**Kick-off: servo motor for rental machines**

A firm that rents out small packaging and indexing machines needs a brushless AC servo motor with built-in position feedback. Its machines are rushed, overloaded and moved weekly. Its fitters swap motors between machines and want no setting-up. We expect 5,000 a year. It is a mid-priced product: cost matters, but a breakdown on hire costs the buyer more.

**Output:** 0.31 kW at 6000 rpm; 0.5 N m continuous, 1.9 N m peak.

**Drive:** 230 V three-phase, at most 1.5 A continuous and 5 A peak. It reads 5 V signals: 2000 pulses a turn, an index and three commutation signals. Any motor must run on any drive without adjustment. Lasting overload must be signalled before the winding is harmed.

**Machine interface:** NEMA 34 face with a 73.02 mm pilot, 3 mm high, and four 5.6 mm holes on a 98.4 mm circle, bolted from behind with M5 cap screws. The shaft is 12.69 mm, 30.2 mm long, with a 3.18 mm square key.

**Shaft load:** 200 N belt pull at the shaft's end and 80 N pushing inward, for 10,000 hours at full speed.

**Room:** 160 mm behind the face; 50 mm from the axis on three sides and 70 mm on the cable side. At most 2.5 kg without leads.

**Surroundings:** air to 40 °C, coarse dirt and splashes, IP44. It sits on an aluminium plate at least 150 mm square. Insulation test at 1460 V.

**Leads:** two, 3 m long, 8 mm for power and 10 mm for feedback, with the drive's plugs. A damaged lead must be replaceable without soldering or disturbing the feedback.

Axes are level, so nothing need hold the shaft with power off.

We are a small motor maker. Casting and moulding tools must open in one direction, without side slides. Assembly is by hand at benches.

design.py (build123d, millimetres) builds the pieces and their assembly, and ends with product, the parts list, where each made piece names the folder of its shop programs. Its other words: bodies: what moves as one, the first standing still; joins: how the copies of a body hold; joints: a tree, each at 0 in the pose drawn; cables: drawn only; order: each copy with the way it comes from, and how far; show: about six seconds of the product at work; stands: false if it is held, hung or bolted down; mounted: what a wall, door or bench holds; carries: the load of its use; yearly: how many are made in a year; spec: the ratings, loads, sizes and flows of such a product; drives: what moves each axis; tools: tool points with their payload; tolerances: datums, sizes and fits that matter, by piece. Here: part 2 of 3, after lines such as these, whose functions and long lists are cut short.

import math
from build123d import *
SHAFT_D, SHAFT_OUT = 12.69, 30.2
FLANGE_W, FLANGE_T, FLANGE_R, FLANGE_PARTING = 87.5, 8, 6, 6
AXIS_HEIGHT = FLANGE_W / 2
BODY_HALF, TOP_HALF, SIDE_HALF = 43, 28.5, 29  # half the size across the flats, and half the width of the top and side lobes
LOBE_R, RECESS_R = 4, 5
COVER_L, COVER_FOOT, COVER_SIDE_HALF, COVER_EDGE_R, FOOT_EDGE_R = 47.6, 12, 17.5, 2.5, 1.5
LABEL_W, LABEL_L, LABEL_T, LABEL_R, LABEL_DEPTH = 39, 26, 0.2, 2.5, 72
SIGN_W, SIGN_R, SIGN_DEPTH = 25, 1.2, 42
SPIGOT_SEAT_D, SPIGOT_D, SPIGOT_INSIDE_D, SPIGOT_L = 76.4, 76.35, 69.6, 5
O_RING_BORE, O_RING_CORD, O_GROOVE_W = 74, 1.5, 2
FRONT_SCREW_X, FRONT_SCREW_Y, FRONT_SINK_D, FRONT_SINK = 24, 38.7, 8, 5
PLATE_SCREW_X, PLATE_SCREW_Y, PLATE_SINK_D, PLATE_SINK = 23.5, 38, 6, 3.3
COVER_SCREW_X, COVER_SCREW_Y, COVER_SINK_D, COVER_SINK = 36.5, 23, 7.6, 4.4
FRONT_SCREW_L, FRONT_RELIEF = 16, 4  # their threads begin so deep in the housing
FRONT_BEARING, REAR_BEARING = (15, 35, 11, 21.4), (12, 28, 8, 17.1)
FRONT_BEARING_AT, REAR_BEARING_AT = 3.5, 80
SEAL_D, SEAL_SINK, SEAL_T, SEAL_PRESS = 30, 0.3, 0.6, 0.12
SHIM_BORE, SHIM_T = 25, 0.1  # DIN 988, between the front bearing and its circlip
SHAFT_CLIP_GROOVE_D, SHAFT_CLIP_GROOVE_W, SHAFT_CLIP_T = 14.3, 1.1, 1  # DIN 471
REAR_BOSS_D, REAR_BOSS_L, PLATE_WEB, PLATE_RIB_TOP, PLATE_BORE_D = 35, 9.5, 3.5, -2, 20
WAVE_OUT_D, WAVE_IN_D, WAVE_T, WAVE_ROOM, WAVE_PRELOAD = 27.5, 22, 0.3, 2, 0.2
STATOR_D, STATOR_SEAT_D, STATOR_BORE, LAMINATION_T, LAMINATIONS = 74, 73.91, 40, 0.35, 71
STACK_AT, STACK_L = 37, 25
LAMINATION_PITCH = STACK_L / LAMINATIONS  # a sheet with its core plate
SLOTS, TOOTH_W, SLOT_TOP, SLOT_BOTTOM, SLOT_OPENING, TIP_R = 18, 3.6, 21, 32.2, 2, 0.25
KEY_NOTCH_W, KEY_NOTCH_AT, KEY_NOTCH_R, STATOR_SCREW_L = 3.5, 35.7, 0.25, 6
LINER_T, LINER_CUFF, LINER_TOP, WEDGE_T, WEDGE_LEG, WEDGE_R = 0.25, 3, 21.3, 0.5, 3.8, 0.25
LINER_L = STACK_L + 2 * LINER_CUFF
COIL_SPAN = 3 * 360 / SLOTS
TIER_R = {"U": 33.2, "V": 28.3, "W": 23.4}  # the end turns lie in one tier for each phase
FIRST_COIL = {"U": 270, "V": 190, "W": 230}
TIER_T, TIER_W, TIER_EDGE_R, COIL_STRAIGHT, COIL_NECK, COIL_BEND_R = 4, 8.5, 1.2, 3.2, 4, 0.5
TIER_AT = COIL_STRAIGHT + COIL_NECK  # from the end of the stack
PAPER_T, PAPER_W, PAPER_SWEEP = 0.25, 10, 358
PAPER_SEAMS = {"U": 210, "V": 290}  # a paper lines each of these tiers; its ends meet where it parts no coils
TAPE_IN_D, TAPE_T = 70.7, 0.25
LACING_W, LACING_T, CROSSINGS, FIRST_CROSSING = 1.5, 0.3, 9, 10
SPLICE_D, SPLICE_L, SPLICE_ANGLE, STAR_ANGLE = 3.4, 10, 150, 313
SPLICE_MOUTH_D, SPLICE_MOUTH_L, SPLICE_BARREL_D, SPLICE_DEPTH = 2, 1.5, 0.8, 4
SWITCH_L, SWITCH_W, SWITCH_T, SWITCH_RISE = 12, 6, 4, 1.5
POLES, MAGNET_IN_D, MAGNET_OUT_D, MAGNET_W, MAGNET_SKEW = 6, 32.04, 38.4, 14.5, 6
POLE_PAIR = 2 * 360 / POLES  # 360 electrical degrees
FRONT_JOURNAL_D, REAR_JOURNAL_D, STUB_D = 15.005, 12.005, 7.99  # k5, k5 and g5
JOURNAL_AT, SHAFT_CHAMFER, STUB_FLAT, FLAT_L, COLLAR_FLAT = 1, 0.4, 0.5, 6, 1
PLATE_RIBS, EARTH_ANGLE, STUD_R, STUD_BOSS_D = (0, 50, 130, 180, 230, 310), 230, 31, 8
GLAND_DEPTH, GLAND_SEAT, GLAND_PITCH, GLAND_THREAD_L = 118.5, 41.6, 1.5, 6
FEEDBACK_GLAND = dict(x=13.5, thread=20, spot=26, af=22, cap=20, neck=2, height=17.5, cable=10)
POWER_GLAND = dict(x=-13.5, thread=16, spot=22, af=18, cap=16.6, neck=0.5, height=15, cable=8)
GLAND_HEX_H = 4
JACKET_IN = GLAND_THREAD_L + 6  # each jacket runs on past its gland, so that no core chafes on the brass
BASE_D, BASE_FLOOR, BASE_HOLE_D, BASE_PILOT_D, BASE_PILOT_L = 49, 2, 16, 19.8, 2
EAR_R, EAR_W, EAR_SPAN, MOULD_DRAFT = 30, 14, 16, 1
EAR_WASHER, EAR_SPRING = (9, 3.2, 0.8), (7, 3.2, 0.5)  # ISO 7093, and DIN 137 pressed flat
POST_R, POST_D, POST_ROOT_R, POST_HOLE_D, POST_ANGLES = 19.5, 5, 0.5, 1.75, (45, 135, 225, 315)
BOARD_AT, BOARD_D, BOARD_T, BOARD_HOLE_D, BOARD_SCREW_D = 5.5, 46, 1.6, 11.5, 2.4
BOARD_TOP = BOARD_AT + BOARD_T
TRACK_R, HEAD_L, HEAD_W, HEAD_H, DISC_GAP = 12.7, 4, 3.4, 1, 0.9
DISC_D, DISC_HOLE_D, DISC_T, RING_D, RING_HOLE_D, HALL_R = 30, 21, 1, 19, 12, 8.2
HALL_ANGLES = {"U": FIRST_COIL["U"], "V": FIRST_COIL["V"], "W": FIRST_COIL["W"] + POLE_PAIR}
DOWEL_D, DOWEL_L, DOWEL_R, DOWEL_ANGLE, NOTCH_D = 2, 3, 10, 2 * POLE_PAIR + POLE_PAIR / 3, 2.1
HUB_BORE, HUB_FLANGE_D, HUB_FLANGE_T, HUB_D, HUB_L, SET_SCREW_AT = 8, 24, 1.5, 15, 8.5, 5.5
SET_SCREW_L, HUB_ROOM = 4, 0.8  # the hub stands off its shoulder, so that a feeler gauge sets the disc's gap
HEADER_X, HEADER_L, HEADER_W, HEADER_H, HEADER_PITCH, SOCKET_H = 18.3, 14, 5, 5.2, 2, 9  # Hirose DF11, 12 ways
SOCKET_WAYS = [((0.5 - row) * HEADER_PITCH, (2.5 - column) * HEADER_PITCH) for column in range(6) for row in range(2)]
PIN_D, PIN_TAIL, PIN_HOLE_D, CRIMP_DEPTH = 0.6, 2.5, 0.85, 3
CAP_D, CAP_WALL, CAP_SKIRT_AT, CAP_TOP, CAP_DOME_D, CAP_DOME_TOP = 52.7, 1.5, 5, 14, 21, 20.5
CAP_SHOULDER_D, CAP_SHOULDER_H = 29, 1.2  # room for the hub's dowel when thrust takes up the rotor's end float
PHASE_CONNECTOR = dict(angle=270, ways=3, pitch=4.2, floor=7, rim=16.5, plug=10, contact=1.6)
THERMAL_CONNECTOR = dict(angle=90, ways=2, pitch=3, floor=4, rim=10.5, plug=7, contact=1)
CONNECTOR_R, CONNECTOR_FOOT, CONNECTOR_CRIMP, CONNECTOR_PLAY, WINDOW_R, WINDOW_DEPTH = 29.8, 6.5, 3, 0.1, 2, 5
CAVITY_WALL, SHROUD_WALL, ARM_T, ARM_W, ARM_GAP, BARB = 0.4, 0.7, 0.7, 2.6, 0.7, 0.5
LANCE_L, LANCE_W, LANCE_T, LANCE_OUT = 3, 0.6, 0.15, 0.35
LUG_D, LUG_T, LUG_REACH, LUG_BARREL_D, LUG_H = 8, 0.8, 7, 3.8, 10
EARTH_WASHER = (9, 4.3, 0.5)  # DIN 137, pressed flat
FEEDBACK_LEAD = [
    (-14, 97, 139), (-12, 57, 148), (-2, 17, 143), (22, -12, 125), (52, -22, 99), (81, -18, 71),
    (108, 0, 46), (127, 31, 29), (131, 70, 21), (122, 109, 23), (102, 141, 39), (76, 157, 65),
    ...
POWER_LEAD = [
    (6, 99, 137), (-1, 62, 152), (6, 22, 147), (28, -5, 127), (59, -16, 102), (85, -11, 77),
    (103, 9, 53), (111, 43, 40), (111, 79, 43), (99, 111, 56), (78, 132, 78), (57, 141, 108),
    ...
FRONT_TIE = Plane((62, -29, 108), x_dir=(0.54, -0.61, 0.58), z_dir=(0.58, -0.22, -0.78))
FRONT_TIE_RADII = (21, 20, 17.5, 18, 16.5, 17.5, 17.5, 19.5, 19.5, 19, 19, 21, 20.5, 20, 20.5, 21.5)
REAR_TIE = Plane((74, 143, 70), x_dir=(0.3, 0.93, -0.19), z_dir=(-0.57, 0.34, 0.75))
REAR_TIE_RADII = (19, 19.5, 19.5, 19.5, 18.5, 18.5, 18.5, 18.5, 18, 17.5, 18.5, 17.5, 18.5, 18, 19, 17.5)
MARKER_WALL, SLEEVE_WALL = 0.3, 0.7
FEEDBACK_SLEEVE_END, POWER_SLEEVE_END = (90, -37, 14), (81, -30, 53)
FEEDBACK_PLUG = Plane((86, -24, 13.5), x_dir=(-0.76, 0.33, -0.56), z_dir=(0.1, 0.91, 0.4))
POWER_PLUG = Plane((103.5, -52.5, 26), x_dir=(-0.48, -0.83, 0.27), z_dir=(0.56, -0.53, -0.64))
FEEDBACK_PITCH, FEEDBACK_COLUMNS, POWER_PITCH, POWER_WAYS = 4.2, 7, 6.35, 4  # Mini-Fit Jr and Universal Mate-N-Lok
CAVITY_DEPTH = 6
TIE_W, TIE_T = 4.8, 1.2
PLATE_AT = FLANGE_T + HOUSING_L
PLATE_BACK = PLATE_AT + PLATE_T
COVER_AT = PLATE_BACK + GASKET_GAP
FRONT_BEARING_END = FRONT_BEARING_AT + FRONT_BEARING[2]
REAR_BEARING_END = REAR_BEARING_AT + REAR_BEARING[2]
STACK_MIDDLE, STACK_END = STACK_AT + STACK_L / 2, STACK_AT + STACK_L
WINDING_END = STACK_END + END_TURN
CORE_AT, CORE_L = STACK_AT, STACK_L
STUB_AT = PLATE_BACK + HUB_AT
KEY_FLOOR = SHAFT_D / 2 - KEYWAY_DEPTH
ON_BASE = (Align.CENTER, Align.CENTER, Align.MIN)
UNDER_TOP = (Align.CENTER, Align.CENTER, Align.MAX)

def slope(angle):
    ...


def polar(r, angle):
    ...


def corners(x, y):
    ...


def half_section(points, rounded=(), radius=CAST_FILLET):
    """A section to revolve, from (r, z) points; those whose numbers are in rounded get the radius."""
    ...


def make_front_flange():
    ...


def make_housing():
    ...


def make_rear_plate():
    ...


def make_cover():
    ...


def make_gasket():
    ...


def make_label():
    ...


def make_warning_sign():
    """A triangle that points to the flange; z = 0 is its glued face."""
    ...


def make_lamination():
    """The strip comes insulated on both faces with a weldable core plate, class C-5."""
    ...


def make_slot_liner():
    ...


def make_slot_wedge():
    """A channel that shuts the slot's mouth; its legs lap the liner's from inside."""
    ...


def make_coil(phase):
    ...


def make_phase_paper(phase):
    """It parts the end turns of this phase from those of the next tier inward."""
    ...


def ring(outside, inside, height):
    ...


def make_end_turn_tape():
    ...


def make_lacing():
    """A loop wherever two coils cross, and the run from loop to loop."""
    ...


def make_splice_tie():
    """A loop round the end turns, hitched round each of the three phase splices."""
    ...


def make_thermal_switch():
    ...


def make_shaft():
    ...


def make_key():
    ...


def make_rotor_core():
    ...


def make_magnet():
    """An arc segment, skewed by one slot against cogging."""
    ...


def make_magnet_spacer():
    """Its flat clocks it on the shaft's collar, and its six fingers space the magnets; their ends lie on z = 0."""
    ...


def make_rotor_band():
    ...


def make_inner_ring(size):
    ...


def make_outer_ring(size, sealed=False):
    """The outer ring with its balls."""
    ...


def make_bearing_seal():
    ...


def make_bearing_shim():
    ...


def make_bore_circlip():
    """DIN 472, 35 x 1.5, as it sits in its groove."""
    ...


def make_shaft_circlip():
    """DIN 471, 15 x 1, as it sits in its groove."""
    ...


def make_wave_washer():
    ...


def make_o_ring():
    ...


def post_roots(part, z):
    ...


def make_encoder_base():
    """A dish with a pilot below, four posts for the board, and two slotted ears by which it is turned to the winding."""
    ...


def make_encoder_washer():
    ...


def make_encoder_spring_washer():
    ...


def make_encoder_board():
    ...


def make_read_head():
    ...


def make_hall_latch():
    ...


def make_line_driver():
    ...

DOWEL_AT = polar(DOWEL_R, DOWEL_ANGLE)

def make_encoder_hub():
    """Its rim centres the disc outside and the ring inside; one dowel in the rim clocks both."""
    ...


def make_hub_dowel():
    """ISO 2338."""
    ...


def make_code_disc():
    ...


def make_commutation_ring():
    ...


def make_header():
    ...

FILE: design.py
def make_header_pin():
    with BuildPart() as pin, Locations((0, 0, -PIN_TAIL)):
        Cylinder(PIN_D / 2, PIN_TAIL + SOCKET_H - CRIMP_DEPTH, align=ON_BASE)
    return pin.part


def make_encoder_plug():
    height = SOCKET_H - 1.5
    with BuildPart() as plug:
        Box(HEADER_W - 1, HEADER_L - 1.4, height, align=ON_BASE)
        with Locations((HEADER_W / 2 - 0.5, 0)):
            Box(1, 2.8, height, align=ON_BASE)  # key
        with Locations((0, 0, height)), Locations(*SOCKET_WAYS):
            Box(1.3, 1.3, CRIMP_DEPTH, align=UNDER_TOP, mode=Mode.SUBTRACT)
            Hole(PIN_D / 2)
    return plug.part


CAP_POSTS, BOARD_POSTS = POST_ANGLES[1::2], POST_ANGLES[0::2]


def make_encoder_cap():
    """It keeps the wires off the disc; its origin is that of the base."""
    lean, skirt, dome = slope(MOULD_DRAFT), CAP_D / 2, CAP_DOME_D / 2
    foot = CAP_TOP + CAP_SHOULDER_H
    high, higher = (CAP_TOP - CAP_SKIRT_AT) * lean, (CAP_DOME_TOP - foot) * lean
    outside = [(skirt, CAP_SKIRT_AT), (skirt - high, CAP_TOP), (CAP_SHOULDER_D / 2, CAP_TOP), (dome, foot), (dome - higher, CAP_DOME_TOP), (0, CAP_DOME_TOP)]
    inside = [(max(r - CAP_WALL, 0), max(z - CAP_WALL, CAP_SKIRT_AT)) for r, z in reversed(outside)]
    with BuildPart() as cap:
        revolve(half_section(outside + inside, [1, 2, 3, 4, 7, 8, 9, 10], 0.8), Axis.Z)
        with Locations(*[(*polar(POST_R, angle), BOARD_TOP) for angle in CAP_POSTS]):
            Cone(POST_D / 2 - 0.2, POST_D / 2 - 0.1, CAP_TOP - BOARD_TOP, align=ON_BASE)
            Cone(BOARD_SCREW_D / 2, BOARD_SCREW_D / 2 + 0.1, CAP_TOP - BOARD_TOP, align=ON_BASE, mode=Mode.SUBTRACT)
        fillet(post_roots(cap, CAP_TOP - CAP_WALL), POST_ROOT_R)
        with BuildSketch(Plane.XY.offset(CAP_TOP)), Locations((HEADER_X, 0)):
            RectangleRounded(HEADER_W + 1.5, HEADER_L + 1.5, 0.8)
        extrude(amount=-CAP_WALL, mode=Mode.SUBTRACT)
    return cap.part


def make_star_splice():
    """An insulated butt splice; each wire ends on the stop in its middle."""
    with BuildPart() as splice:
        Cylinder(SPLICE_D / 2, SPLICE_L, align=ON_BASE)
        with Locations(Pos(0, 0, SPLICE_L), Rot(180, 0, 0)):
            Hole(SPLICE_MOUTH_D / 2, SPLICE_DEPTH)
    return splice.part


def make_phase_splice():
    """A butt splice for 26-22 AWG: its mouths take the insulation, its barrels the 0.2 mm2 tail and the 0.33 mm2 lead."""
    with BuildPart() as splice:
        Cylinder(SPLICE_D / 2, SPLICE_L, align=ON_BASE)
        with Locations(Pos(0, 0, SPLICE_L), Rot(180, 0, 0)):
            CounterBoreHole(SPLICE_BARREL_D / 2, SPLICE_MOUTH_D / 2, SPLICE_MOUTH_L, SPLICE_DEPTH)
    return splice.part


def connector_ways(connector):
    return [((way - (connector["ways"] - 1) / 2) * connector["pitch"], 0) for way in range(connector["ways"])]


def crimp_heights(connector):
    """Where the wires end on the contacts: in the panel connector, and in its plug."""
    return CONNECTOR_CRIMP - CONNECTOR_FOOT, connector["rim"] + connector["plug"] - CONNECTOR_CRIMP


def plug_nose(connector):
    """Its section; one corner is cut off as a key."""
    with BuildSketch() as nose:
        Rectangle(connector["ways"] * connector["pitch"], connector["pitch"] + 2 * CAVITY_WALL)
        chamfer(nose.vertices().sort_by(Axis((0, 0, 0), (1, 1, 0)))[-1], 1)
    return nose.sketch


def wire_cavities(connector, z):
    size = connector["pitch"] - 2 * CAVITY_WALL
    with BuildPart() as cavities, Locations((0, 0, z)), Locations(*connector_ways(connector)):
        Box(size, size, CONNECTOR_CRIMP, align=ON_BASE)
    return cavities.part


def make_panel_connector(connector):
    """It snaps into the plate from inside; z = 0 is the plate's back, and +y points away from the shaft."""
    length, width = connector["ways"] * connector["pitch"], connector["pitch"] + 2 * CAVITY_WALL
    floor, rim, arm = connector["floor"], connector["rim"], length / 2 + ARM_GAP
    with BuildPart() as housing:
        with Locations((0, 0, -CONNECTOR_FOOT)):
            Box(length, width, CONNECTOR_FOOT + floor, align=ON_BASE)
        with BuildSketch(Plane.XY.offset(floor - SHROUD_WALL)):
            RectangleRounded(length + 2 * SHROUD_WALL, width + 2 * SHROUD_WALL, 1)
        extrude(amount=rim - floor + SHROUD_WALL)
        extrude(Pos(0, 0, floor) * plug_nose(connector), amount=rim - floor, mode=Mode.SUBTRACT)
        # the flange bears on the floor of the plate's pocket, and two barbed arms catch on its back
        with Locations((0, ARM_W / 2, -PLATE_WEB)):
            Box(length + 5, width / 2 + ARM_W / 2 + 2, 1.5, align=(Align.CENTER, Align.MAX, Align.MAX))
        with BuildSketch(Plane.XZ):
            Polygon((arm, -PLATE_WEB), (arm + ARM_T, -PLATE_WEB), (arm + ARM_T, 0), (arm + ARM_T + CONNECTOR_PLAY + BARB, 0), (arm + ARM_T, 2.5), (arm, 2.5), align=None)
            mirror(about=Plane.YZ)
        extrude(amount=ARM_W / 2, both=True)
        # eye for the plug's latch
        with Locations((0, width / 2, rim - 2)):
            Box(ARM_W + 0.4, 2 * SHROUD_WALL, 2.2, align=(Align.CENTER, Align.MIN, Align.MAX), mode=Mode.SUBTRACT)
        add(wire_cavities(connector, -CONNECTOR_FOOT), mode=Mode.SUBTRACT)
        with Locations(*connector_ways(connector)):
            Hole(connector["contact"] / 2)
            Box(2 * LANCE_W, connector["contact"] + 3 * LANCE_OUT, LANCE_L, align=ON_BASE, mode=Mode.SUBTRACT)  # room for the contact's lances
    return housing.part


def make_connector_contact(connector):
    """Two lances lock it in its cavity."""
    (low, high), r = crimp_heights(connector), connector["contact"] / 2
    with BuildPart() as contact:
        with Locations((0, 0, low)):
            Cylinder(r, high - low, align=ON_BASE)
        with BuildSketch(Plane.YZ):
            Polygon((r + LANCE_OUT - LANCE_T, 0), (r + LANCE_OUT, 0), (r - LANCE_T, LANCE_L), (r - 2 * LANCE_T, LANCE_L), align=None)
            mirror(about=Plane.YZ)
        extrude(amount=LANCE_W / 2, both=True)
    return contact.part


def make_connector_plug(connector):
    """Keyed and latched; its origin is that of the panel connector."""
    length, width = connector["ways"] * connector["pitch"], connector["pitch"] + 2 * CAVITY_WALL
    rim, top, side = connector["rim"], connector["rim"] + connector["plug"], width / 2 + SHROUD_WALL
    with BuildPart() as plug:
        extrude(Pos(0, 0, connector["floor"]) * plug_nose(connector), amount=rim - connector["floor"])
        with Locations((0, 0, rim)):
            Box(length + 2 * SHROUD_WALL, width, connector["plug"], align=ON_BASE)
        with BuildSketch(Plane.YZ):
            hook = [(side, rim - 2), (side - BARB, rim - 2), (side, rim - 4), (side + ARM_T, rim - 4)]
            Polygon(*hook, (side + ARM_T, top), (side, top), (side, top - 2.5), (width / 2, top - 2.5), (width / 2, top - 3.5), (side, top - 3.5), align=None)
        extrude(amount=ARM_W / 2, both=True)
        add(wire_cavities(connector, top - CONNECTOR_CRIMP), mode=Mode.SUBTRACT)
        with Locations(*connector_ways(connector)):
            Hole(connector["contact"] / 2)
    return plug.part


def make_earth_lug():
    with BuildPart() as lug:
        with BuildSketch():
            Circle(LUG_D / 2)
            Rectangle(LUG_REACH, LUG_BARREL_D - 0.2, align=(Align.MIN, Align.CENTER))
            Circle(4.3 / 2, mode=Mode.SUBTRACT)
        extrude(amount=LUG_T)
        with Locations((LUG_REACH, 0)):
            Cylinder(LUG_BARREL_D / 2, LUG_H, align=ON_BASE)
        with Locations((LUG_REACH, 0, LUG_H)):
            Hole(1.2, LUG_H / 2)
    return lug.part


def make_earth_washer():
    return ring(*EARTH_WASHER)


def gland_hexagon(af, z, height):
    """A hexagon whose corners are turned off."""
    with BuildPart() as hexagon:
        with BuildSketch(Plane.XY.offset(z)):
            RegularPolygon(af / 2, 6, major_radius=False)
        extrude(amount=height)
        r = 0.55 * af
        revolve(half_section([(0, z), (r - 0.25, z), (r, z + 0.25), (r, z + height - 0.25), (r - 0.25, z + height), (0, z + height)]), Axis.Z, mode=Mode.INTERSECT)
    return hexagon.part


def make_gland_body(gland):
    with BuildPart() as body:
        add(gland_hexagon(gland["af"], 0, GLAND_HEX_H))
        Cylinder(gland["thread"] / 2, GLAND_THREAD_L, align=UNDER_TOP)
        Cylinder(gland["cap"] / 2 - 1.2, gland["height"] - 6, align=ON_BASE)
        Hole(gland["cable"] / 2 + 0.5)
    return body.part


def make_gland_nut(gland):
    """A round cap; only the corners of its hexagon stand out, as six ribs."""
    low, top, r = GLAND_HEX_H + gland["neck"], gland["height"], gland["cap"] / 2
    with BuildPart() as nut:
        revolve(half_section([(0, low), (r, low), (r, top), (0, top)], [2], 3.2), Axis.Z)
        add(gland_hexagon(gland["cap"] - 0.2, low + 2.3, 4.2))
        mouth = gland["cable"] / 2 + 1
        room = [(0, low), (r - 1.2, low), (r - 1.2, top - 6), (r - 2.2, top - 6), (r - 2.2, top - 1.2), (mouth, top - 1.2), (mouth, top), (0, top)]
        revolve(half_section(room), Axis.Z, mode=Mode.SUBTRACT)
    return nut.part


def make_gland_seal(gland):
    return ring(gland["cap"] - 4.4, gland["cable"], 4.8)


FEEDBACK_WAYS = [((column - (FEEDBACK_COLUMNS - 1) / 2) * FEEDBACK_PITCH, (row - 0.5) * FEEDBACK_PITCH) for column in range(FEEDBACK_COLUMNS) for row in range(2)]
POWER_CAVITIES = [((way - (POWER_WAYS - 1) / 2) * POWER_PITCH, 0) for way in range(POWER_WAYS)]


def make_feedback_plug():
    """Two rows of seven keyed towers, a latch with a thumb pad, and grip ribs at the rear; the wires enter at z = 0."""
    body, towers, thick, length = 11, 9, 9.6, FEEDBACK_COLUMNS * FEEDBACK_PITCH + 0.6
    with BuildPart() as plug:
        Box(length, thick, body, align=ON_BASE)
        with GridLocations(length - 10, 1, 2, 1):
            Box(10, thick + 1.6, 1.2, align=ON_BASE)
        for k, way in enumerate(FEEDBACK_WAYS):
            with BuildSketch(Plane.XY.offset(body)) as tower, Locations(way):
                Rectangle(3.6, 3.6)
                if k % 4 in (1, 2):
                    chamfer(tower.vertices().group_by(Axis.Y)[-1], 0.9)
            extrude(amount=towers)
        with Locations(*FEEDBACK_WAYS):
            Box(3.4, 3.4, CAVITY_DEPTH, align=ON_BASE, mode=Mode.SUBTRACT)
            with Locations((0, 0, body + towers)):
                Box(2.2, 2.2, 4, align=UNDER_TOP, mode=Mode.SUBTRACT)
        with BuildSketch(Plane.YZ), Locations((thick / 2, 0)):
            Polygon((0, 9), (2, 9), (2, 4), (4, 4), (4, 5), (3.3, 5.5), (3.3, 17), (2.2, 17), (1, 15), (2, 15), (2, 11), (0, 11), align=None)
        extrude(amount=1.8, both=True)
        with Locations((0, thick / 2 + 2.5, 4)):
            Box(6, 1, 6, align=ON_BASE)
    return plug.part


def make_power_plug():
    """Four silos in line, the outer ones flatted as a key; a latch on each end, and a strain-relief eye on each broad side."""
    body, silos, thick, length = 14, 12, 7.6, POWER_WAYS * POWER_PITCH + 1
    with BuildPart() as plug:
        Box(length, thick, body, align=ON_BASE)
        with BuildSketch(Plane.XY.offset(body)):
            with Locations(*POWER_CAVITIES):
                Circle(2.7)
            with Locations(*[(x + math.copysign(1.4, x), 0) for x, _ in POWER_CAVITIES[::3]]):
                Rectangle(2.8, 5.6)
        extrude(amount=silos)
        with BuildSketch(Plane.XZ):
            with Locations((length / 2, 0)):
                Polygon((0, 12), (2.4, 12), (2.4, 6.5), (4.2, 6.5), (4.2, 7.5), (3.7, 8), (3.7, 24), (2.6, 24), (1.4, 22), (2.4, 22), (2.4, body), (0, body), align=None)
            mirror(about=Plane.YZ)
        extrude(amount=thick / 2, both=True)
        Box(13.6, thick + 6.6, 2.4, align=ON_BASE)
        with GridLocations(1, thick + 2.2, 1, 2):
            Box(7.6, 2.2, 2.4, align=ON_BASE, mode=Mode.SUBTRACT)
        with Locations(*POWER_CAVITIES):
            Cylinder(2.7, CAVITY_DEPTH, align=ON_BASE, mode=Mode.SUBTRACT)
            with Locations((0, 0, body + silos)):
                Hole(1.8, 8)
    return plug.part


def span(start, end):
    """The place of a sleeve on a straight run of cable."""
    return Plane(start, z_dir=Vector(end) - Vector(start)).location


def make_marker(d, start, end):
    return ring(d + 2 * MARKER_WALL, d, math.dist(start, end) - 3)


def make_sleeve(d, start, end):
    """Heat-shrink tube: it grips the jacket, and draws in a little round the cores."""
    r, length = d / 2, math.dist(start, end)
    inside = [(r, 1), (r, 0.4 * length), (r - 0.6, 0.5 * length), (r - 0.6, length)]
    with BuildPart() as sleeve:
        revolve(half_section([(radius + SLEEVE_WALL, z) for radius, z in inside] + inside[::-1]), Axis.Z)
    return sleeve.part


def make_cable_tie(radii):
    """Drawn tight round the strands of the coil, whose outline the radii give at even angles."""
    with BuildPart() as tie:
        for grow, mode in ((TIE_T, Mode.ADD), (0, Mode.SUBTRACT)):
            with BuildSketch():
                with BuildLine():
                    Spline(*[polar(r + grow, 360 * k / len(radii)) for k, r in enumerate(radii)], periodic=True)
                make_face()
            extrude(amount=TIE_W / 2, both=True, mode=mode)
        with BuildSketch(Plane.YZ.offset(radii[0] + TIE_T / 2)):
            RectangleRounded(7, TIE_W + 2.6, 1)
        extrude(amount=5.5)
    return tie.part


def make_cap_screw(d, length):
    """ISO 4762."""
    head, key = {3: (5.5, 2.5), 4: (7, 3)}[d]
    with BuildPart() as screw:
        shank = [(0, -length), (0.38 * d, -length), (d / 2, 0.12 * d - length), (d / 2, 0)]
        revolve(half_section([*shank, (head / 2, 0), (head / 2, 0.9 * d), (0.45 * head, d), (0, d)]), Axis.Z)
        with BuildSketch(Plane.XY.offset(d)):
            RegularPolygon(key / 2, 6, major_radius=False)
        extrude(amount=-0.55 * d, mode=Mode.SUBTRACT)
    return screw.part


def make_pan_screw(d, length, head, height):
    """Pan head with a cross recess."""
    with BuildPart() as screw:
        shank = [(0, -length), (0.38 * d, -length), (d / 2, 0.12 * d - length), (d / 2, 0)]
        revolve(half_section([*shank, (head / 2, 0), (head / 2, height), (0, height)], [5], height / 2), Axis.Z)
        with BuildSketch(Plane.XY.offset(height)):
            Rectangle(head / 2, head / 8)
            Rectangle(head / 8, head / 2)
        extrude(amount=-0.6 * height, mode=Mode.SUBTRACT)
    return screw.part


def make_set_screw(length):
    """ISO 4026, M3."""
    with BuildPart() as screw:
        revolve(half_section([(0, -length), (1.15, -length), (1.5, 0.35 - length), (1.5, 0), (0, 0)]), Axis.Z)
        with BuildSketch():
            RegularPolygon(0.75, 6, major_radius=False)
        extrude(amount=-1.6, mode=Mode.SUBTRACT)
    return screw.part


# The motor lies level, with its mounting face on y = 0 and its shaft toward -y.
MOTOR = Plane((0, 0, AXIS_HEIGHT), x_dir=(-1, 0, 0), z_dir=(0, 1, 0)).location
FLIP, UPRIGHT = Rot(180, 0, 0), Rot(-90, 0, 0)
REAR, FRONT, ABOVE, BELOW = [0, 1, 0], [0, -1, 0], [0, 0, 1], [0, 0, -1]
SLOT_ANGLES = [k * 360 / SLOTS for k in range(SLOTS)]
LUG_TURN = EARTH_ANGLE + 95


def at(depth, x=0, y=0, turn=0):
    return MOTOR * Pos(x, y, depth) * Rot(0, 0, turn)


def on_gland(gland, height=0):
    return at(GLAND_DEPTH, gland["x"], GLAND_SEAT + height) * UPRIGHT * Rot(0, 0, 10)


def coil_places(phase):
    return [at(STACK_MIDDLE, turn=FIRST_COIL[phase] + POLE_PAIR * k) for k in range(3)]


def on_end_turns(r, angle, rise=0):
    """A splice that lies round the axis on the rear end turns."""
    return at(WINDING_END + rise + SPLICE_D / 2, *polar(r, angle), turn=angle) * UPRIGHT * Pos(0, 0, -SPLICE_L / 2)


def in_plate(connector):
    return at(PLATE_BACK, *polar(CONNECTOR_R, connector["angle"]), turn=connector["angle"] - 90)


STACK_ENDS = [at(STACK_AT, turn=FIRST_CROSSING) * FLIP, at(STACK_END, turn=FIRST_CROSSING)]
PAPER_DEPTHS = (STACK_AT - TIER_AT - PAPER_W, STACK_END + TIER_AT)
PHASE_SPLICES = {phase: on_end_turns(r, SPLICE_ANGLE, LACING_T) for phase, r in TIER_R.items()}
STAR_PLACE = on_end_turns(TIER_R["V"], STAR_ANGLE)
# The switch lies between both papers where U crosses W: whatever current the drive sends flows in one of these.
SWITCH_PLACE = at(STACK_END + TIER_AT + SWITCH_RISE, *polar(TIER_R["V"] - TIER_T / 2, FIRST_CROSSING), turn=FIRST_CROSSING)
EAR_PLACES = [at(PLATE_BACK + BASE_FLOOR, x) for x in (STUD_R, -STUD_R)]
LUG_PLACE = at(PLATE_BACK, *polar(STUD_R, EARTH_ANGLE), turn=LUG_TURN)

if __name__ == "__main__":
    lamination, liner, wedge, magnet, tape = make_lamination(), make_slot_liner(), make_slot_wedge(), make_magnet(), make_end_turn_tape()
    coil_u, coil_v, coil_w, o_ring = make_coil("U"), make_coil("V"), make_coil("W"), make_o_ring()
    front_screw, plate_screw, cover_screw = make_cap_screw(4, FRONT_SCREW_L), make_cap_screw(3, 12), make_cap_screw(4, 25)
    encoder_screw, board_screw, cap_screw = make_pan_screw(3, 10, 5.6, 2.4), make_pan_screw(2.2, 6.5, 4.2, 1.8), make_pan_screw(2.2, 13, 4.2, 1.8)
    outer_paper, inner_paper, lacing, phase_splice = make_phase_paper("U"), make_phase_paper("V"), make_lacing(), make_phase_splice()
    encoder_washer, spring_washer, header_pin = make_encoder_washer(), make_encoder_spring_washer(), make_header_pin()
    hall_latch = make_hall_latch()
    phase_contact, thermal_contact = make_connector_contact(PHASE_CONNECTOR), make_connector_contact(THERMAL_CONNECTOR)
    assembly = Compound(children=[
        at(0) * make_front_flange(),  # Front flange-1
        at(FLANGE_T) * make_housing(),  # Housing-1
        at(PLATE_AT) * make_rear_plate(),  # Rear plate-1
        at(PLATE_BACK) * make_gasket(),  # Cover gasket-1
        at(COVER_AT) * make_cover(),  # Cover-1
        at(LABEL_DEPTH, LABEL_W / 2 + LOBE_R - TOP_HALF, BODY_HALF) * UPRIGHT * make_label(),  # Label-1
        at(SIGN_DEPTH, 0, BODY_HALF) * UPRIGHT * make_warning_sign(),  # Warning sign-1

        *[at(depth) * o_ring for depth in (FLANGE_T + SPIGOT_L / 2, PLATE_AT - SPIGOT_L / 2)],  # O-ring
        *[at(FRONT_SINK, *p) * FLIP * front_screw for p in corners(FRONT_SCREW_X, FRONT_SCREW_Y)],  # Front screw
        *[at(PLATE_BACK - PLATE_SINK, *p) * plate_screw for p in corners(PLATE_SCREW_X, PLATE_SCREW_Y)],  # Plate screw
        *[at(COVER_AT + COVER_FOOT - COVER_SINK, *p) * cover_screw for p in corners(COVER_SCREW_X, COVER_SCREW_Y)],  # Cover screw
        *[at(STACK_AT + k * LAMINATION_PITCH) * lamination for k in range(LAMINATIONS)],  # Lamination
        at(STACK_MIDDLE, 0, -KEY_NOTCH_AT - STATOR_SCREW_L) * FLIP * UPRIGHT * make_set_screw(STATOR_SCREW_L),  # Stator screw-1
        *[at(STACK_AT - LINER_CUFF, turn=angle) * liner for angle in SLOT_ANGLES],  # Slot liner
        *[at(STACK_AT - LINER_CUFF, turn=angle) * wedge for angle in SLOT_ANGLES],  # Slot wedge
        *[place * coil_u for place in coil_places("U")],  # Coil U
        *[place * coil_v for place in coil_places("V")],  # Coil V
        *[place * coil_w for place in coil_places("W")],  # Coil W
        *[at(depth, turn=PAPER_SEAMS["U"]) * outer_paper for depth in PAPER_DEPTHS],  # Outer phase paper
        *[at(depth, turn=PAPER_SEAMS["V"]) * inner_paper for depth in PAPER_DEPTHS],  # Inner phase paper
        *[at(depth) * tape for depth in PAPER_DEPTHS],  # End turn tape
        *[place * lacing for place in STACK_ENDS],  # Lacing
        SWITCH_PLACE * make_thermal_switch(),  # Thermal switch-1
        STAR_PLACE * make_star_splice(),  # Star splice-1
        *[place * phase_splice for place in PHASE_SPLICES.values()],  # Phase splice
        at(STACK_END, turn=SPLICE_ANGLE) * make_splice_tie(),  # Splice tie-1
        at(0) * make_shaft(),  # Shaft-1
        at(-SHAFT_OUT, 0, KEY_FLOOR) * make_key(),  # Key-1
        at(CORE_AT) * make_magnet_spacer(),  # Magnet spacer-1
        at(CORE_AT) * make_rotor_core(),  # Rotor core-1
        *[at(STACK_AT, turn=k * 360 / POLES) * magnet for k in range(POLES)],  # Magnet
        at(STACK_AT) * make_rotor_band(),  # Rotor band-1
        at(FRONT_BEARING_AT) * make_inner_ring(FRONT_BEARING),  # Front bearing inner-1
        at(FRONT_BEARING_AT) * make_outer_ring(FRONT_BEARING, sealed=True),  # Front bearing outer-1
        at(FRONT_BEARING_AT + SEAL_SINK) * make_bearing_seal(),  # Front bearing seal-1
        at(REAR_BEARING_AT) * make_inner_ring(REAR_BEARING),  # Rear bearing inner-1
        at(REAR_BEARING_AT) * make_outer_ring(REAR_BEARING),  # Rear bearing outer-1
        at(FRONT_BEARING_END) * make_bearing_shim(),  # Bearing shim-1
        at(FRONT_BEARING_END + SHIM_T, turn=90) * make_bore_circlip(),  # Bore circlip-1
        at(FRONT_BEARING_AT - SHAFT_CLIP_T) * make_shaft_circlip(),  # Shaft circlip-1
        at(REAR_BEARING_END - WAVE_PRELOAD) * make_wave_washer(),  # Wave washer-1
        at(PLATE_BACK) * make_encoder_base(),  # Encoder base-1
        *[place * encoder_washer for place in EAR_PLACES],  # Encoder washer
        *[place * Pos(0, 0, EAR_WASHER[2]) * spring_washer for place in EAR_PLACES],  # Encoder spring washer
        *[place * Pos(0, 0, EAR_WASHER[2] + EAR_SPRING[2]) * encoder_screw for place in EAR_PLACES],  # Encoder screw
        at(PLATE_BACK + BOARD_AT) * make_encoder_board(),  # Encoder board-1
        at(PLATE_BACK + BOARD_TOP, 0, TRACK_R) * make_read_head(),  # Read head-1
        *[at(PLATE_BACK + BOARD_TOP, *polar(HALL_R, angle), turn=angle) * hall_latch for angle in HALL_ANGLES.values()],  # Hall latch
        at(PLATE_BACK + BOARD_TOP, -HEADER_X) * make_line_driver(),  # Line driver-1
        at(PLATE_BACK + BOARD_TOP, HEADER_X) * make_header(),  # Encoder header-1
        *[at(PLATE_BACK + BOARD_TOP, HEADER_X + x, y) * header_pin for x, y in SOCKET_WAYS],  # Header pin
        *[at(PLATE_BACK + BOARD_TOP, *polar(POST_R, angle)) * board_screw for angle in BOARD_POSTS],  # Board screw
        at(STUB_AT) * make_encoder_hub(),  # Encoder hub-1
        at(STUB_AT, *DOWEL_AT) * make_hub_dowel(),  # Hub dowel-1
        at(STUB_AT) * make_code_disc(),  # Code disc-1
        at(STUB_AT) * make_commutation_ring(),  # Commutation ring-1
        at(STUB_AT + SET_SCREW_AT, 0, STUB_D / 2 - STUB_FLAT + SET_SCREW_L) * UPRIGHT * make_set_screw(SET_SCREW_L),  # Set screw-1
        at(PLATE_BACK) * make_encoder_cap(),  # Encoder cap-1
        *[at(PLATE_BACK + CAP_TOP, *polar(POST_R, angle)) * cap_screw for angle in CAP_POSTS],  # Cap screw
        at(PLATE_BACK + BOARD_TOP + 1.5, HEADER_X) * make_encoder_plug(),  # Encoder plug-1
        in_plate(PHASE_CONNECTOR) * make_panel_connector(PHASE_CONNECTOR),  # Phase connector-1
        *[in_plate(PHASE_CONNECTOR) * Pos(way) * phase_contact for way in connector_ways(PHASE_CONNECTOR)],  # Phase contact
        in_plate(PHASE_CONNECTOR) * make_connector_plug(PHASE_CONNECTOR),  # Phase plug-1
        in_plate(THERMAL_CONNECTOR) * make_panel_connector(THERMAL_CONNECTOR),  # Thermal connector-1
        *[in_plate(THERMAL_CONNECTOR) * Pos(way) * thermal_contact for way in connector_ways(THERMAL_CONNECTOR)],  # Thermal contact
        in_plate(THERMAL_CONNECTOR) * make_connector_plug(THERMAL_CONNECTOR),  # Thermal plug-1
        LUG_PLACE * make_earth_lug(),  # Earth lug-1
        LUG_PLACE * Pos(0, 0, LUG_T) * make_earth_washer(),  # Earth washer-1
        LUG_PLACE * Pos(0, 0, LUG_T + EARTH_WASHER[2]) * make_cap_screw(4, 8),  # Earth screw-1
        on_gland(FEEDBACK_GLAND) * make_gland_body(FEEDBACK_GLAND),  # Feedback gland body-1
        on_gland(FEEDBACK_GLAND, FEEDBACK_GLAND["height"] - 6) * make_gland_seal(FEEDBACK_GLAND),  # Feedback gland seal-1
        on_gland(FEEDBACK_GLAND) * make_gland_nut(FEEDBACK_GLAND),  # Feedback gland nut-1
        on_gland(POWER_GLAND) * make_gland_body(POWER_GLAND),  # Power gland body-1
        on_gland(POWER_GLAND, POWER_GLAND["height"] - 6) * make_gland_seal(POWER_GLAND),  # Power gland seal-1
        on_gland(POWER_GLAND) * make_gland_nut(POWER_GLAND),  # Power gland nut-1
        span(*FEEDBACK_LEAD[-2:]) * Pos(0, 0, 2) * make_marker(FEEDBACK_GLAND["cable"], *FEEDBACK_LEAD[-2:]),  # Feedback marker-1
        span(*POWER_LEAD[-2:]) * Pos(0, 0, 2) * make_marker(POWER_GLAND["cable"], *POWER_LEAD[-2:]),  # Power marker-1
        span(FEEDBACK_LEAD[-1], FEEDBACK_SLEEVE_END) * make_sleeve(FEEDBACK_GLAND["cable"], FEEDBACK_LEAD[-1], FEEDBACK_SLEEVE_END),  # Feedback sleeve-1
        span(POWER_LEAD[-1], POWER_SLEEVE_END) * make_sleeve(POWER_GLAND["cable"], POWER_LEAD[-1], POWER_SLEEVE_END),  # Power sleeve-1
        FEEDBACK_PLUG.location * make_feedback_plug(),  # Feedback plug-1
        POWER_PLUG.location * make_power_plug(),  # Power plug-1
        FRONT_TIE.location * make_cable_tie(FRONT_TIE_RADII),  # Front cable tie-1
        REAR_TIE.location * make_cable_tie(REAR_TIE_RADII),  # Rear cable tie-1
    ])


def knot(place, point, way):
    """A point of a cable and its direction there, given in a piece's frame."""
    start, ahead = (place * Pos(point)).position, (place * Pos(Vector(point) + Vector(way).normalized())).position
    return ["frame", [round(v, 3) for v in start], [round(v, 3) for v in ahead - start]]


def wire(d, colour, knots):
    return {"d": d, "finish": f"{colour} plastic" if colour != "copper" else colour, "through": knots}


def round_motor(r, angle, depth, along=0, rise=0):
    """A knot inside the motor that heads round the axis, toward the rear, or both."""
    return knot(at(depth, turn=angle), (r, 0, 0), (0, along, rise))


def lead(gland, points, sleeve_end, colour):
    seat, points = on_gland(gland), [Vector(p) for p in points]
    knots = [knot(seat, (0, 0, z), (0, 0, 1)) for z in (-JACKET_IN, gland["height"])]
    row = [Vector(knots[-1][1]), *points]
    for a, b, c in zip(row, row[1:], row[2:-1]):
        knots.append(knot(Location(), b, (b - a).normalized() * (c - b).length + (c - b).normalized() * (b - a).length))
    marker, sleeve = points[-1] - points[-2], Vector(sleeve_end) - points[-1]
    knots += [knot(Location(), points[-2], marker), knot(Location(), points[-1] - marker * 0.15, marker), knot(Location(), points[-1] + sleeve * 0.35, sleeve)]
    return wire(gland["cable"], colour, knots)


def along(place, heights, way=1):
    """Knots on the axis of a splice or a contact."""
    return [knot(place, (0, 0, z), (0, 0, way)) for z in heights]


def into_connector(connector, way, last):
    """From the last knot on the end turns, in a quarter circle up into a cavity."""
    place = in_plate(connector) * Pos(connector_ways(connector)[way])
    start = (place.inverse() * Pos(last[1])).position
    level = Vector(-start.X, -start.Y).normalized()
    foot = knot(place, level * (start.Z + CONNECTOR_FOOT) + (0, 0, start.Z), level)
    return [last, foot, *along(place, (-CONNECTOR_FOOT, crimp_heights(connector)[0]))]


def winding_wires():
    """Three coils in series make a phase, from its splice to the star point. Links and tails run in class H glass sleeving; the leads have FEP insulation, 200 C."""
    wires, low, high = [], WINDING_END - 1.2, WINDING_END + 2.6
    enters, leaves = (0, SPLICE_MOUTH_L), (SPLICE_L - SPLICE_MOUTH_L, SPLICE_L)
    for way, (phase, r) in enumerate(TIER_R.items()):
        first, splice = FIRST_COIL[phase] + 2 * POLE_PAIR, PHASE_SPLICES[phase]
        for start in (first, first + POLE_PAIR):
            wires.append(wire(1, SLEEVING, [round_motor(r, start + turn, low, 1) for turn in (29, 60, 91)]))
        tail = {"U": [round_motor(r, 129, WINDING_END, 1, 0.2)], "V": [round_motor(r, 72, WINDING_END, 1, 0.4), round_motor(r, 110, high, 1)], "W": [round_motor(r, 105, WINDING_END, 1, 0.7)]}[phase]
        wires.append(wire(1, SLEEVING, [*tail, *along(splice, enters)]))
        run = [round_motor(r, angle, high, 1) for angle in (180, 205, 232 + 4 * way)]
        wires.append(wire(1.6, PHASE_COLOURS[phase], [*along(splice, leaves), *run[:-1], *into_connector(PHASE_CONNECTOR, 2 - way, run[-1])]))
    to_star = along(STAR_PLACE, (SPLICE_L, SPLICE_L - SPLICE_DEPTH), -1)
    wires.append(wire(1, SLEEVING, [round_motor(TIER_R["U"], 28, WINDING_END, -1, 0.5), round_motor(TIER_R["U"] - 0.5, 355, high, -1), *to_star]))
    wires.append(wire(1, SLEEVING, [round_motor(TIER_R["W"], 355, WINDING_END, -1, 0.8), *to_star]))
    wires.append(wire(1, SLEEVING, [round_motor(TIER_R["V"], 291, WINDING_END, 1, 0.4), *along(STAR_PLACE, (0, SPLICE_DEPTH))]))
    return wires


def switch_wires():
    """Double-insulated FEP leads, on the side away from the phase leads."""
    wires = []
    for way, side in enumerate((1, -1)):
        start = knot(SWITCH_PLACE, (SWITCH_T / 2 - 0.5, SWITCH_L / 2, SWITCH_W / 2 - 1.8 * side), (0, 1, 0.3))
        rise = round_motor(TIER_R["V"] + 0.7 * side, 36 + 2 * side, WINDING_END + 0.5, 1, 0.8)
        last = round_motor(TIER_R["V"] + 0.9 * side, 58, WINDING_END + 4, 1)
        wires.append(wire(1.2, "yellow", [start, rise, *into_connector(THERMAL_CONNECTOR, 1 - way, last)]))
    return wires


def laid(points, radius):
    """Knots along a row of points in the motor's frame that ends on a crimp, with each corner rounded."""
    points = [Vector(p) for p in points]
    knots = [knot(MOTOR, points[0], points[1] - points[0])]
    for a, b, c in zip(points, points[1:], points[2:]):
        ahead = (c - b).length - CONNECTOR_CRIMP if c is points[-1] else 0.48 * (c - b).length
        cut = min(radius * slope((b - a).get_angle(c - b) / 2), 0.48 * (b - a).length, ahead)
        knots += [knot(MOTOR, b - (b - a).normalized() * cut, b - a), knot(MOTOR, b + (c - b).normalized() * cut, c - b)]
    return knots + [knot(MOTOR, points[-1], points[-1] - points[-2])]


def out_of_gland(gland, core):
    x, depth = gland["x"] + core[0], GLAND_DEPTH + core[1]
    return [(x, GLAND_SEAT - JACKET_IN, depth), (x, 20 + 0.3 * core[1], depth)]


def in_motor(place, point):
    return tuple((MOTOR.inverse() * place * Pos(point)).position)


def plug_crimps(connector):
    return [in_motor(in_plate(connector), (*way, crimp_heights(connector)[1])) for way in connector_ways(connector)]


SLEEVING = "#efe9d8"
PHASE_COLOURS = {"U": "red", "V": "#e0d8c0", "W": "black"}
SIGNALS = {"+5V": "red", "GND": "black", "A": "green", "/A": "#204028", "B": "brown", "/B": "#402018", "Z": "#203060", "/Z": "#303030", "U": "#602020", "V": "grey", "W": "#503040", "shield": "#404040", "TS1": "#205030", "TS2": "#302020"}
POWER_CORES = [polar(1.7, angle) for angle in (135, 45, 315, 225)]
SIGNAL_CORES = sorted([polar(3, 36 * k) for k in range(10)] + [polar(1.2, 90 * k) for k in range(4)])
THERMAL_CORES, ENCODER_CORES = SIGNAL_CORES[:2], sorted(SIGNAL_CORES[2:], key=lambda core: (round(core[1], 1), -core[0]))


# Under the cover each core makes a service loop, so the cover stands 70 off while the plugs and the earth screw are worked.
def power_wires():
    ends = [*plug_crimps(PHASE_CONNECTOR)[::-1], in_motor(LUG_PLACE, (LUG_REACH, 0, LUG_H / 2))]
    loops = [[(-33 + u, 6, 128 + v), (-33 + u, -7 + u, 132 + v), (x, y, 135 + v)] for (u, v), (x, y, _) in zip(POWER_CORES[:3], ends)]
    loops.append([(-36, 7, 113), (-37, -8, 114), (-28, -11, 128), (*ends[3][:2], 128)])
    sleeve, length = span(POWER_LEAD[-1], POWER_SLEEVE_END), math.dist(POWER_LEAD[-1], POWER_SLEEVE_END)
    wires = []
    for colour, core, loop, end, way in zip([*PHASE_COLOURS.values(), "#108048"], POWER_CORES, loops, ends, (2, 0, 1, 3)):
        wires.append(wire(2.2, colour, laid([*out_of_gland(POWER_GLAND, core), *loop, end], 12)))
        out = [knot(sleeve, (*core, z), (0, 0, 1)) for z in (0.35 * length, length)]
        wires.append(wire(2.2, colour, out + [knot(POWER_PLUG.location, (*POWER_CAVITIES[way], z), (0, 0, 1)) for z in (-1, CAVITY_DEPTH)]))
    return wires


def feedback_wires():
    ends = [(HEADER_X + x, y, PLATE_BACK + BOARD_TOP + SOCKET_H - CRIMP_DEPTH) for x, y in SOCKET_WAYS] + plug_crimps(THERMAL_CONNECTOR)
    turns = [(-0.6 * y, -30) for _, y in SOCKET_WAYS] + [(0, -10)] * THERMAL_CONNECTOR["ways"]
    sleeve, length = span(FEEDBACK_LEAD[-1], FEEDBACK_SLEEVE_END), math.dist(FEEDBACK_LEAD[-1], FEEDBACK_SLEEVE_END)
    wires = []
    for colour, core, (layer, turn), end, way in zip(SIGNALS.values(), ENCODER_CORES + THERMAL_CORES, turns, ends, FEEDBACK_WAYS):
        x, y, _ = end
        loop = [(x, 6 + 0.3 * layer, 134 + layer), (x, turn - layer, 134 + layer), (x, turn - layer, 119 - layer), (x, y, 119 - layer)]
        wires.append(wire(1, colour, laid([*out_of_gland(FEEDBACK_GLAND, core), *loop, end], 12)))
        out = [knot(sleeve, (*core, z), (0, 0, 1)) for z in (0.35 * length, length - 4)]
        into = [knot(FEEDBACK_PLUG.location, (*way, z), (0, 0, 1)) for z in (CAVITY_DEPTH - 2, CAVITY_DEPTH)]
        a, b = Vector(out[-1][1]), Vector(into[0][1])
        sag = knot(Location(), (a + b) / 2 + Vector(out[-1][2]) * 7 - FEEDBACK_PLUG.z_dir * 2, b - a)
        wires.append(wire(1, colour, [*out, sag, *into]))
    return wires


def copies(name, count):
    return [f"{name}-{k + 1}" for k in range(count)]


def made(folder, material, finish, **more):
    return {"folder": folder, "material": material, "finish": finish, **more}


def bought(name, material, finish, grams, **more):
    return {"bought": name, "material": material, "finish": finish, "grams": grams, **more}


def thread(d, pitch, start, end, male=False):
    return {"male": male, "d": d, "pitch": pitch, "from": list(start), "to": list(end)}


def gland_pieces(name, gland, grams):
    unit = f"cable gland M{gland['thread']}x1.5, nickel-plated brass, for {gland['cable']} mm cable"
    threads = [thread(gland["thread"], GLAND_PITCH, (0, 0, 0), (0, 0, -GLAND_THREAD_L), male=True)]
    return {
        f"{name} gland body": bought(unit, "brass", "nickel", grams, threads=threads),
        f"{name} gland seal": bought(unit, "rubber NBR", "black rubber", 1),
        f"{name} gland nut": bought(unit, "brass", "nickel", grams / 2),
    }


def put(names, way, travel):
    return {"put": names if isinstance(names, list) else [names], "from": way, "travel": travel}


def in_place(names, how):
    return {"put": names if isinstance(names, list) else [names], "in_place": how}


def slot_of(angle):
    return round(angle % 360 * SLOTS / 360) + 1


STACK = copies("Lamination", LAMINATIONS)
COILS = {f"Coil {phase}-{k + 1}": FIRST_COIL[phase] + POLE_PAIR * k for phase in "UVW" for k in range(3)}
GLAND_PARTS = {name: [f"{name} gland {part}-1" for part in ("body", "seal", "nut")] for name in ("Feedback", "Power")}
MAGNETS = copies("Magnet", POLES)
# Wire and grams of a coil. The outer tier's turns are the longest, so its wire is one size up and the phases' resistances agree.
COIL_WIRE = {"U": (0.53, 29), "V": (0.5, 22), "W": (0.5, 22)}
PINS = copies("Header pin", len(SOCKET_WAYS))
CONTACTS = {"Phase": copies("Phase contact", PHASE_CONNECTOR["ways"]), "Thermal": copies("Thermal contact", THERMAL_CONNECTOR["ways"])}
PAPERS = {"U": copies("Outer phase paper", 2), "V": copies("Inner phase paper", 2)}
FRONT_BEARING_NAME, REAR_BEARING_NAME = "deep-groove ball bearing 6202-2RS C3", "deep-groove ball bearing 6001-2RZ C3"
LACING_CORD, INSULATION = "flat braided glass lacing cord 1.5 x 0.3, class H", "#efe9d8 plastic"
BLACK_PAINT, WHITE_NYLON = "#242326 matt paint", "#e2dccf plastic"

product = {
    "name": "Brushless AC servo motor, 0.31 kW, NEMA 34 face",
    "yearly": 5000,
    "pieces": {
        "Front flange": made("front_flange", "aluminium A380", "aluminium"),
        "Housing": made("housing", "aluminium 6063-T6", BLACK_PAINT, inside="aluminium"),
        "Rear plate": made("rear_plate", "aluminium A380", "aluminium"),
        "Cover": made("cover", "aluminium A380", BLACK_PAINT),
        "Cover gasket": made("cover_gasket", "rubber NBR", "black rubber"),
        "Label": made("label", "PET", "#c9c6c2 plastic"),
        "Warning sign": bought(f"self-adhesive hot-surface warning sign ISO 7010-W017, {SIGN_W} mm", "PET", "yellow plastic", 0.1),
        "Lamination": made("lamination", "electrical steel M270-35A", "steel"),
        # Only the paper of these four is bought: the maker cuts and folds it
        "Slot liner": bought(f"aramid paper {LINER_T} x {LINER_L}, class H", "aramid", INSULATION, 0.2),
        "Slot wedge": bought(f"aramid paper {WEDGE_T} x {LINER_L}, class H", "aramid", INSULATION, 0.15),
        "Outer phase paper": bought(f"aramid paper {PAPER_T} x {PAPER_W} x 194, class H", "aramid", INSULATION, 0.5),
        "Inner phase paper": bought(f"aramid paper {PAPER_T} x {PAPER_W} x 164, class H", "aramid", INSULATION, 0.4),
        "Shaft": made("shaft", "steel C45", "steel"),
        "Rotor core": made("rotor_core", "free-cutting steel 11SMnPb30", "steel"),
        "Magnet spacer": made("magnet_spacer", "PBT-GF30", "black plastic"),
        "Encoder base": made("encoder_base", "PBT-GF30", "black plastic"),
        "Encoder cap": made("encoder_cap", "PBT-GF30", "black plastic"),
        "Encoder hub": made("encoder_hub", "aluminium 6061-T6", "aluminium"),
        "Encoder board": made("encoder_board", "FR4", "green plastic"),
        # Only wire, tape and roving are bought: the maker winds the coils, bindings and rotor band
        **{f"Coil {phase}": bought(f"enamelled copper wire {d} mm, class H, 84 turns", "copper", "copper", grams) for phase, (d, grams) in COIL_WIRE.items()},
        "End turn tape": bought(f"glass-cloth binding tape {PAPER_W} x {TAPE_T}, class H", "fabric", INSULATION, 0.8),
        "Lacing": bought(LACING_CORD, "fabric", "white plastic", 0.5),
        "Splice tie": bought(LACING_CORD, "fabric", "white plastic", 0.05),
        "Thermal switch": bought("bimetal thermal switch 120 C, 5 K, normally closed, 250 V 2.5 A, double sleeve and leads with reinforced insulation, class F, 4 kV", "aramid", "white plastic", 1),
        "Magnet": bought("NdFeB N38SH skewed arc magnet, 38.4 x 32 x 25, nickel plated, supplied unmagnetised", "neodymium", "nickel", 9),
        "Rotor band": bought("aramid roving cord with epoxy resin", "aramid", "#c9a83c plastic", 1.3),
        "Key": bought("square key 1/8 inch, ANSI B17.1", "steel", "steel", 1.5),
        "Front bearing inner": bought(FRONT_BEARING_NAME, "steel", "steel", 13),
        "Front bearing outer": bought(FRONT_BEARING_NAME, "steel", "steel", 32),
        "Front bearing seal": bought("contact seal of the sealed bearing, 30 x 21.4", "rubber NBR", "black rubber", 0.3),
        # The rear one is shut in, and its seals don't rub: they put no heat into the encoder.
        "Rear bearing inner": bought(REAR_BEARING_NAME, "steel", "steel", 6),
        "Rear bearing outer": bought(REAR_BEARING_NAME, "steel", "steel", 16),
        "Bearing shim": bought(f"shim ring DIN 988 {SHIM_BORE} x {FRONT_BEARING[1]} x {SHIM_T}", "steel", "steel", 0.4),
        "Bore circlip": bought("circlip DIN 472 35 x 1.5", "spring steel", "blackened steel", 3.5, flexible=True),
        "Shaft circlip": bought("circlip DIN 471 15 x 1", "spring steel", "blackened steel", 0.7, flexible=True),
        "Wave washer": bought("wave spring washer 27.5 x 22 x 0.3, free height 3.2, 50 N", "spring steel", "blackened steel", 0.5, flexible=True),
        "O-ring": {"bought": f"ORING {O_RING_BORE}x{O_RING_CORD}", "material": "rubber NBR"},
        # Screws in metal and the glands go in with thread locker. It also seals the glands, the stator screw and the heads of the plate screws.
        "Front screw": {"bought": f"ISO4762 M4x{FRONT_SCREW_L}", "finish": "blackened steel"},
        "Plate screw": {"bought": "ISO4762 M3x12", "finish": "blackened steel"},
        "Cover screw": {"bought": "ISO4762 M4x25", "finish": "blackened steel"},
        "Earth screw": {"bought": "ISO4762 M4x8", "finish": "zinc steel"},
        "Earth washer": {"bought": "DIN137 M4"},
        # The encoder's screws carry their washers captive. At 0.3 N m the ears bear 15 MPa, and the spring washers follow their creep.
        "Encoder screw": {"bought": "ISO7045 M3x10"},
        "Encoder spring washer": {"bought": "DIN137 M3"},
        "Encoder washer": bought("large washer ISO 7093, 3.2 x 9 x 0.8", "steel", "zinc steel", 0.35),
        "Hub dowel": {"bought": f"ISO2338 {DOWEL_D}x{DOWEL_L}"},
        "Board screw": {"bought": "TAPPING 2.2x6.5"},
        "Cap screw": {"bought": "TAPPING 2.2x13"},
        "Set screw": {"bought": f"ISO4026 M3x{SET_SCREW_L}"},
        "Stator screw": {"bought": f"ISO4026 M3x{STATOR_SCREW_L}"},
        "Read head": bought("reflective optical encoder sensor, 318 lines an inch, 5 V, A, B and index, 2 x interpolation, 250 kHz, gap 0.5 to 1.25", "epoxy", "black plastic", 0.05),
        "Hall latch": bought("Hall latch, SOT-23, 5 V, 150 C", "epoxy", "black plastic", 0.01),
        "Line driver": bought("quad RS-422 line driver, TSSOP-16, 5 V, 125 C", "epoxy", "black plastic", 0.06),
        "Code disc": bought("reflective code disc 30 x 21, 1000 lines true to the bore, index at the notch", "stainless steel", "chrome", 2.8),
        "Commutation ring": bought("ring magnet 19 x 12 x 1, six poles, a north pole at the notch", "ferrite", "dark grey plastic", 0.8),
        "Encoder header": bought("pin header DF11-12DP-2DSA, 12 ways, 2 A", "PA6", "black plastic", 0.3),
        "Header pin": bought("contact pin of the DF11 header, tinned, 2 A", "brass", "tin", 0.02),
        "Encoder plug": bought("crimp socket connector DF11-12DS-2C with contacts, 2 A", "PA6", "white plastic", 0.5),
        "Star splice": bought("crimp splice in class H glass sleeving, serrated for enamelled wire 0.3 to 0.8 mm, 600 V", "copper", "red plastic", 0.5),
        "Phase splice": bought("crimp splice in class H glass sleeving, serrated for enamelled and stranded wire, 26-22 AWG, 600 V", "copper", "red plastic", 0.5),
        "Phase connector": bought("panel-mount connector Mini-Fit Jr, 3 ways, keyed, 600 V 9 A", "PA6", "white plastic", 1.3),
        "Phase contact": bought("crimp contact Mini-Fit Jr, 24-18 AWG, tinned, 9 A", "brass", "tin", 0.3),
        "Phase plug": bought("latching plug Mini-Fit Jr, 3 ways, keyed, 600 V 9 A", "PA6", "white plastic", 1.1),
        "Thermal connector": bought("panel-mount connector Micro-Fit, 2 ways, keyed, 600 V 5 A", "PA6", "black plastic", 0.5),
        "Thermal contact": bought("crimp contact Micro-Fit, 30-26 AWG, tinned", "brass", "tin", 0.1),
        "Thermal plug": bought("latching plug Micro-Fit, 2 ways, keyed, 600 V 5 A", "PA6", "black plastic", 0.3),
        "Earth lug": bought("ring terminal M4, 90 degrees, 22-18 AWG, tinned", "copper", "tin", 0.9),
        **gland_pieces("Feedback", FEEDBACK_GLAND, 18),
        **gland_pieces("Power", POWER_GLAND, 12),
        "Feedback marker": bought("cable marker sleeve 10 mm", "polyolefin", "#6f675c plastic", 0.3),
        "Power marker": bought("cable marker sleeve 8 mm", "polyolefin", "#b5aa96 plastic", 0.3),
        "Feedback sleeve": bought("heat-shrink sleeve 12.7 mm", "polyolefin", "#2b292c plastic", 0.8),
        "Power sleeve": bought("heat-shrink sleeve 9.5 mm", "polyolefin", "#2b292c plastic", 0.5),
        "Feedback plug": bought("plug Mini-Fit Jr, 14 ways, with crimp contacts", "PA6", WHITE_NYLON, 6),
        "Power plug": bought("plug Universal Mate-N-Lok, 4 ways, with crimp contacts, 600 V 15 A", "PA6", "#e0d0bf plastic", 5),
        "Front cable tie": bought("cable tie 4.8 x 200", "PA6", "#dedad8 plastic", 1),
        "Rear cable tie": bought("cable tie 4.8 x 200", "PA6", "#dedad8 plastic", 1),
    },
    "bodies": {
        "frame": ["Front flange-1"],
        "rotor": ["Shaft-1", "Key-1", "Magnet spacer-1", "Rotor core-1", *MAGNETS, "Rotor band-1", "Front bearing inner-1", "Rear bearing inner-1", "Shaft circlip-1", "Encoder hub-1", "Hub dowel-1", "Code disc-1", "Commutation ring-1", "Set screw-1"],
    },

    "joins": [
        *[[a, b, "weld"] for a, b in zip(STACK, STACK[1:])],  # three laser beads along the stack
        *[[name, "Housing-1", "press"] for name in STACK],  # the housing is shrunk on
        # The impregnating varnish, class F, bonds liners, wedges, coils and what lies on the end turns.
        *[[liner_name, STACK[LAMINATIONS // 2], "glue"] for liner_name in copies("Slot liner", SLOTS)],
        *[[*pair, "glue"] for pair in zip(copies("Slot wedge", SLOTS), copies("Slot liner", SLOTS))],
        *[[name, f"Slot liner-{slot_of(angle + way * COIL_SPAN / 2)}", "glue"] for name, angle in COILS.items() for way in (-1, 1)],
        *[[tape_name, name, "tie"] for tape_name in copies("End turn tape", 2) for name in copies("Coil U", 3)],
        *[[paper_name, name, "glue"] for phase, names in PAPERS.items() for paper_name in names for name in copies(f"Coil {phase}", 3)],
        *[[f"Lacing-{end}", name, "tie"] for end in (1, 2) for name in (f"End turn tape-{end}", *copies("Coil W", 3))],
        ["Thermal switch-1", "Inner phase paper-2", "glue"],
        ["Star splice-1", "Coil V-2", "glue"],
        *[["Splice tie-1", name, "tie"] for name in ("End turn tape-2", *copies("Phase splice", 3))],
        ["Magnet spacer-1", "Rotor core-1", "glue"],
        ["Rotor core-1", "Shaft-1", "press"],
        *[[name, "Rotor core-1", "glue"] for name in MAGNETS],
        *[["Rotor band-1", name, "glue"] for name in MAGNETS],
        ["Key-1", "Shaft-1", "glue"],  # retaining compound
        ["Front bearing inner-1", "Shaft-1", "press"],
        ["Rear bearing inner-1", "Shaft-1", "press"],
        ["Front bearing outer-1", "Front flange-1", "press"],
        ["Front bearing seal-1", "Front bearing outer-1", "press"],
        ["Bore circlip-1", "Front flange-1", "snap"],
        ["Shaft circlip-1", "Shaft-1", "snap"],
        ["Code disc-1", "Encoder hub-1", "glue"],
        ["Commutation ring-1", "Encoder hub-1", "glue"],
        ["Hub dowel-1", "Encoder hub-1", "press"],
        *[[name, "Encoder board-1", "solder"] for name in ("Read head-1", "Line driver-1", *copies("Hall latch", len(HALL_ANGLES)))],
        *[[name, "Encoder header-1", "press"] for name in PINS],
        *[[name, "Encoder board-1", "solder"] for name in PINS],
        ["Encoder plug-1", "Encoder header-1", "press"],  # a friction lock that pulls off by hand
        *[[f"{kind} connector-1", "Rear plate-1", "snap"] for kind in CONTACTS],
        *[[name, f"{kind} connector-1", "snap"] for kind, names in CONTACTS.items() for name in names],
        *[[f"{kind} plug-1", f"{kind} connector-1", "snap"] for kind in CONTACTS],
        ["Label-1", "Housing-1", "glue"],
        ["Warning sign-1", "Housing-1", "glue"],
    ],
    "joints": [{"name": "shaft", "type": "hinge", "on": "frame", "moves": "rotor", "at": [0, 0, AXIS_HEIGHT], "axis": FRONT}],
    # 0.5 N m/A and 186 V at 6000 rpm: 1.1 A rated; the peak of 3.8 A is an estimate
    "drives": [{"joint": "shaft", "by": ["Coil U-1", "Magnet-1"], "rated": 0.5, "peak": 1.9, "speed": 6000 * 6, "brake": False}],
    "tools": [{"on": "Shaft-1", "at": [0, -SHAFT_OUT, AXIS_HEIGHT], "payload_kg": 20}],
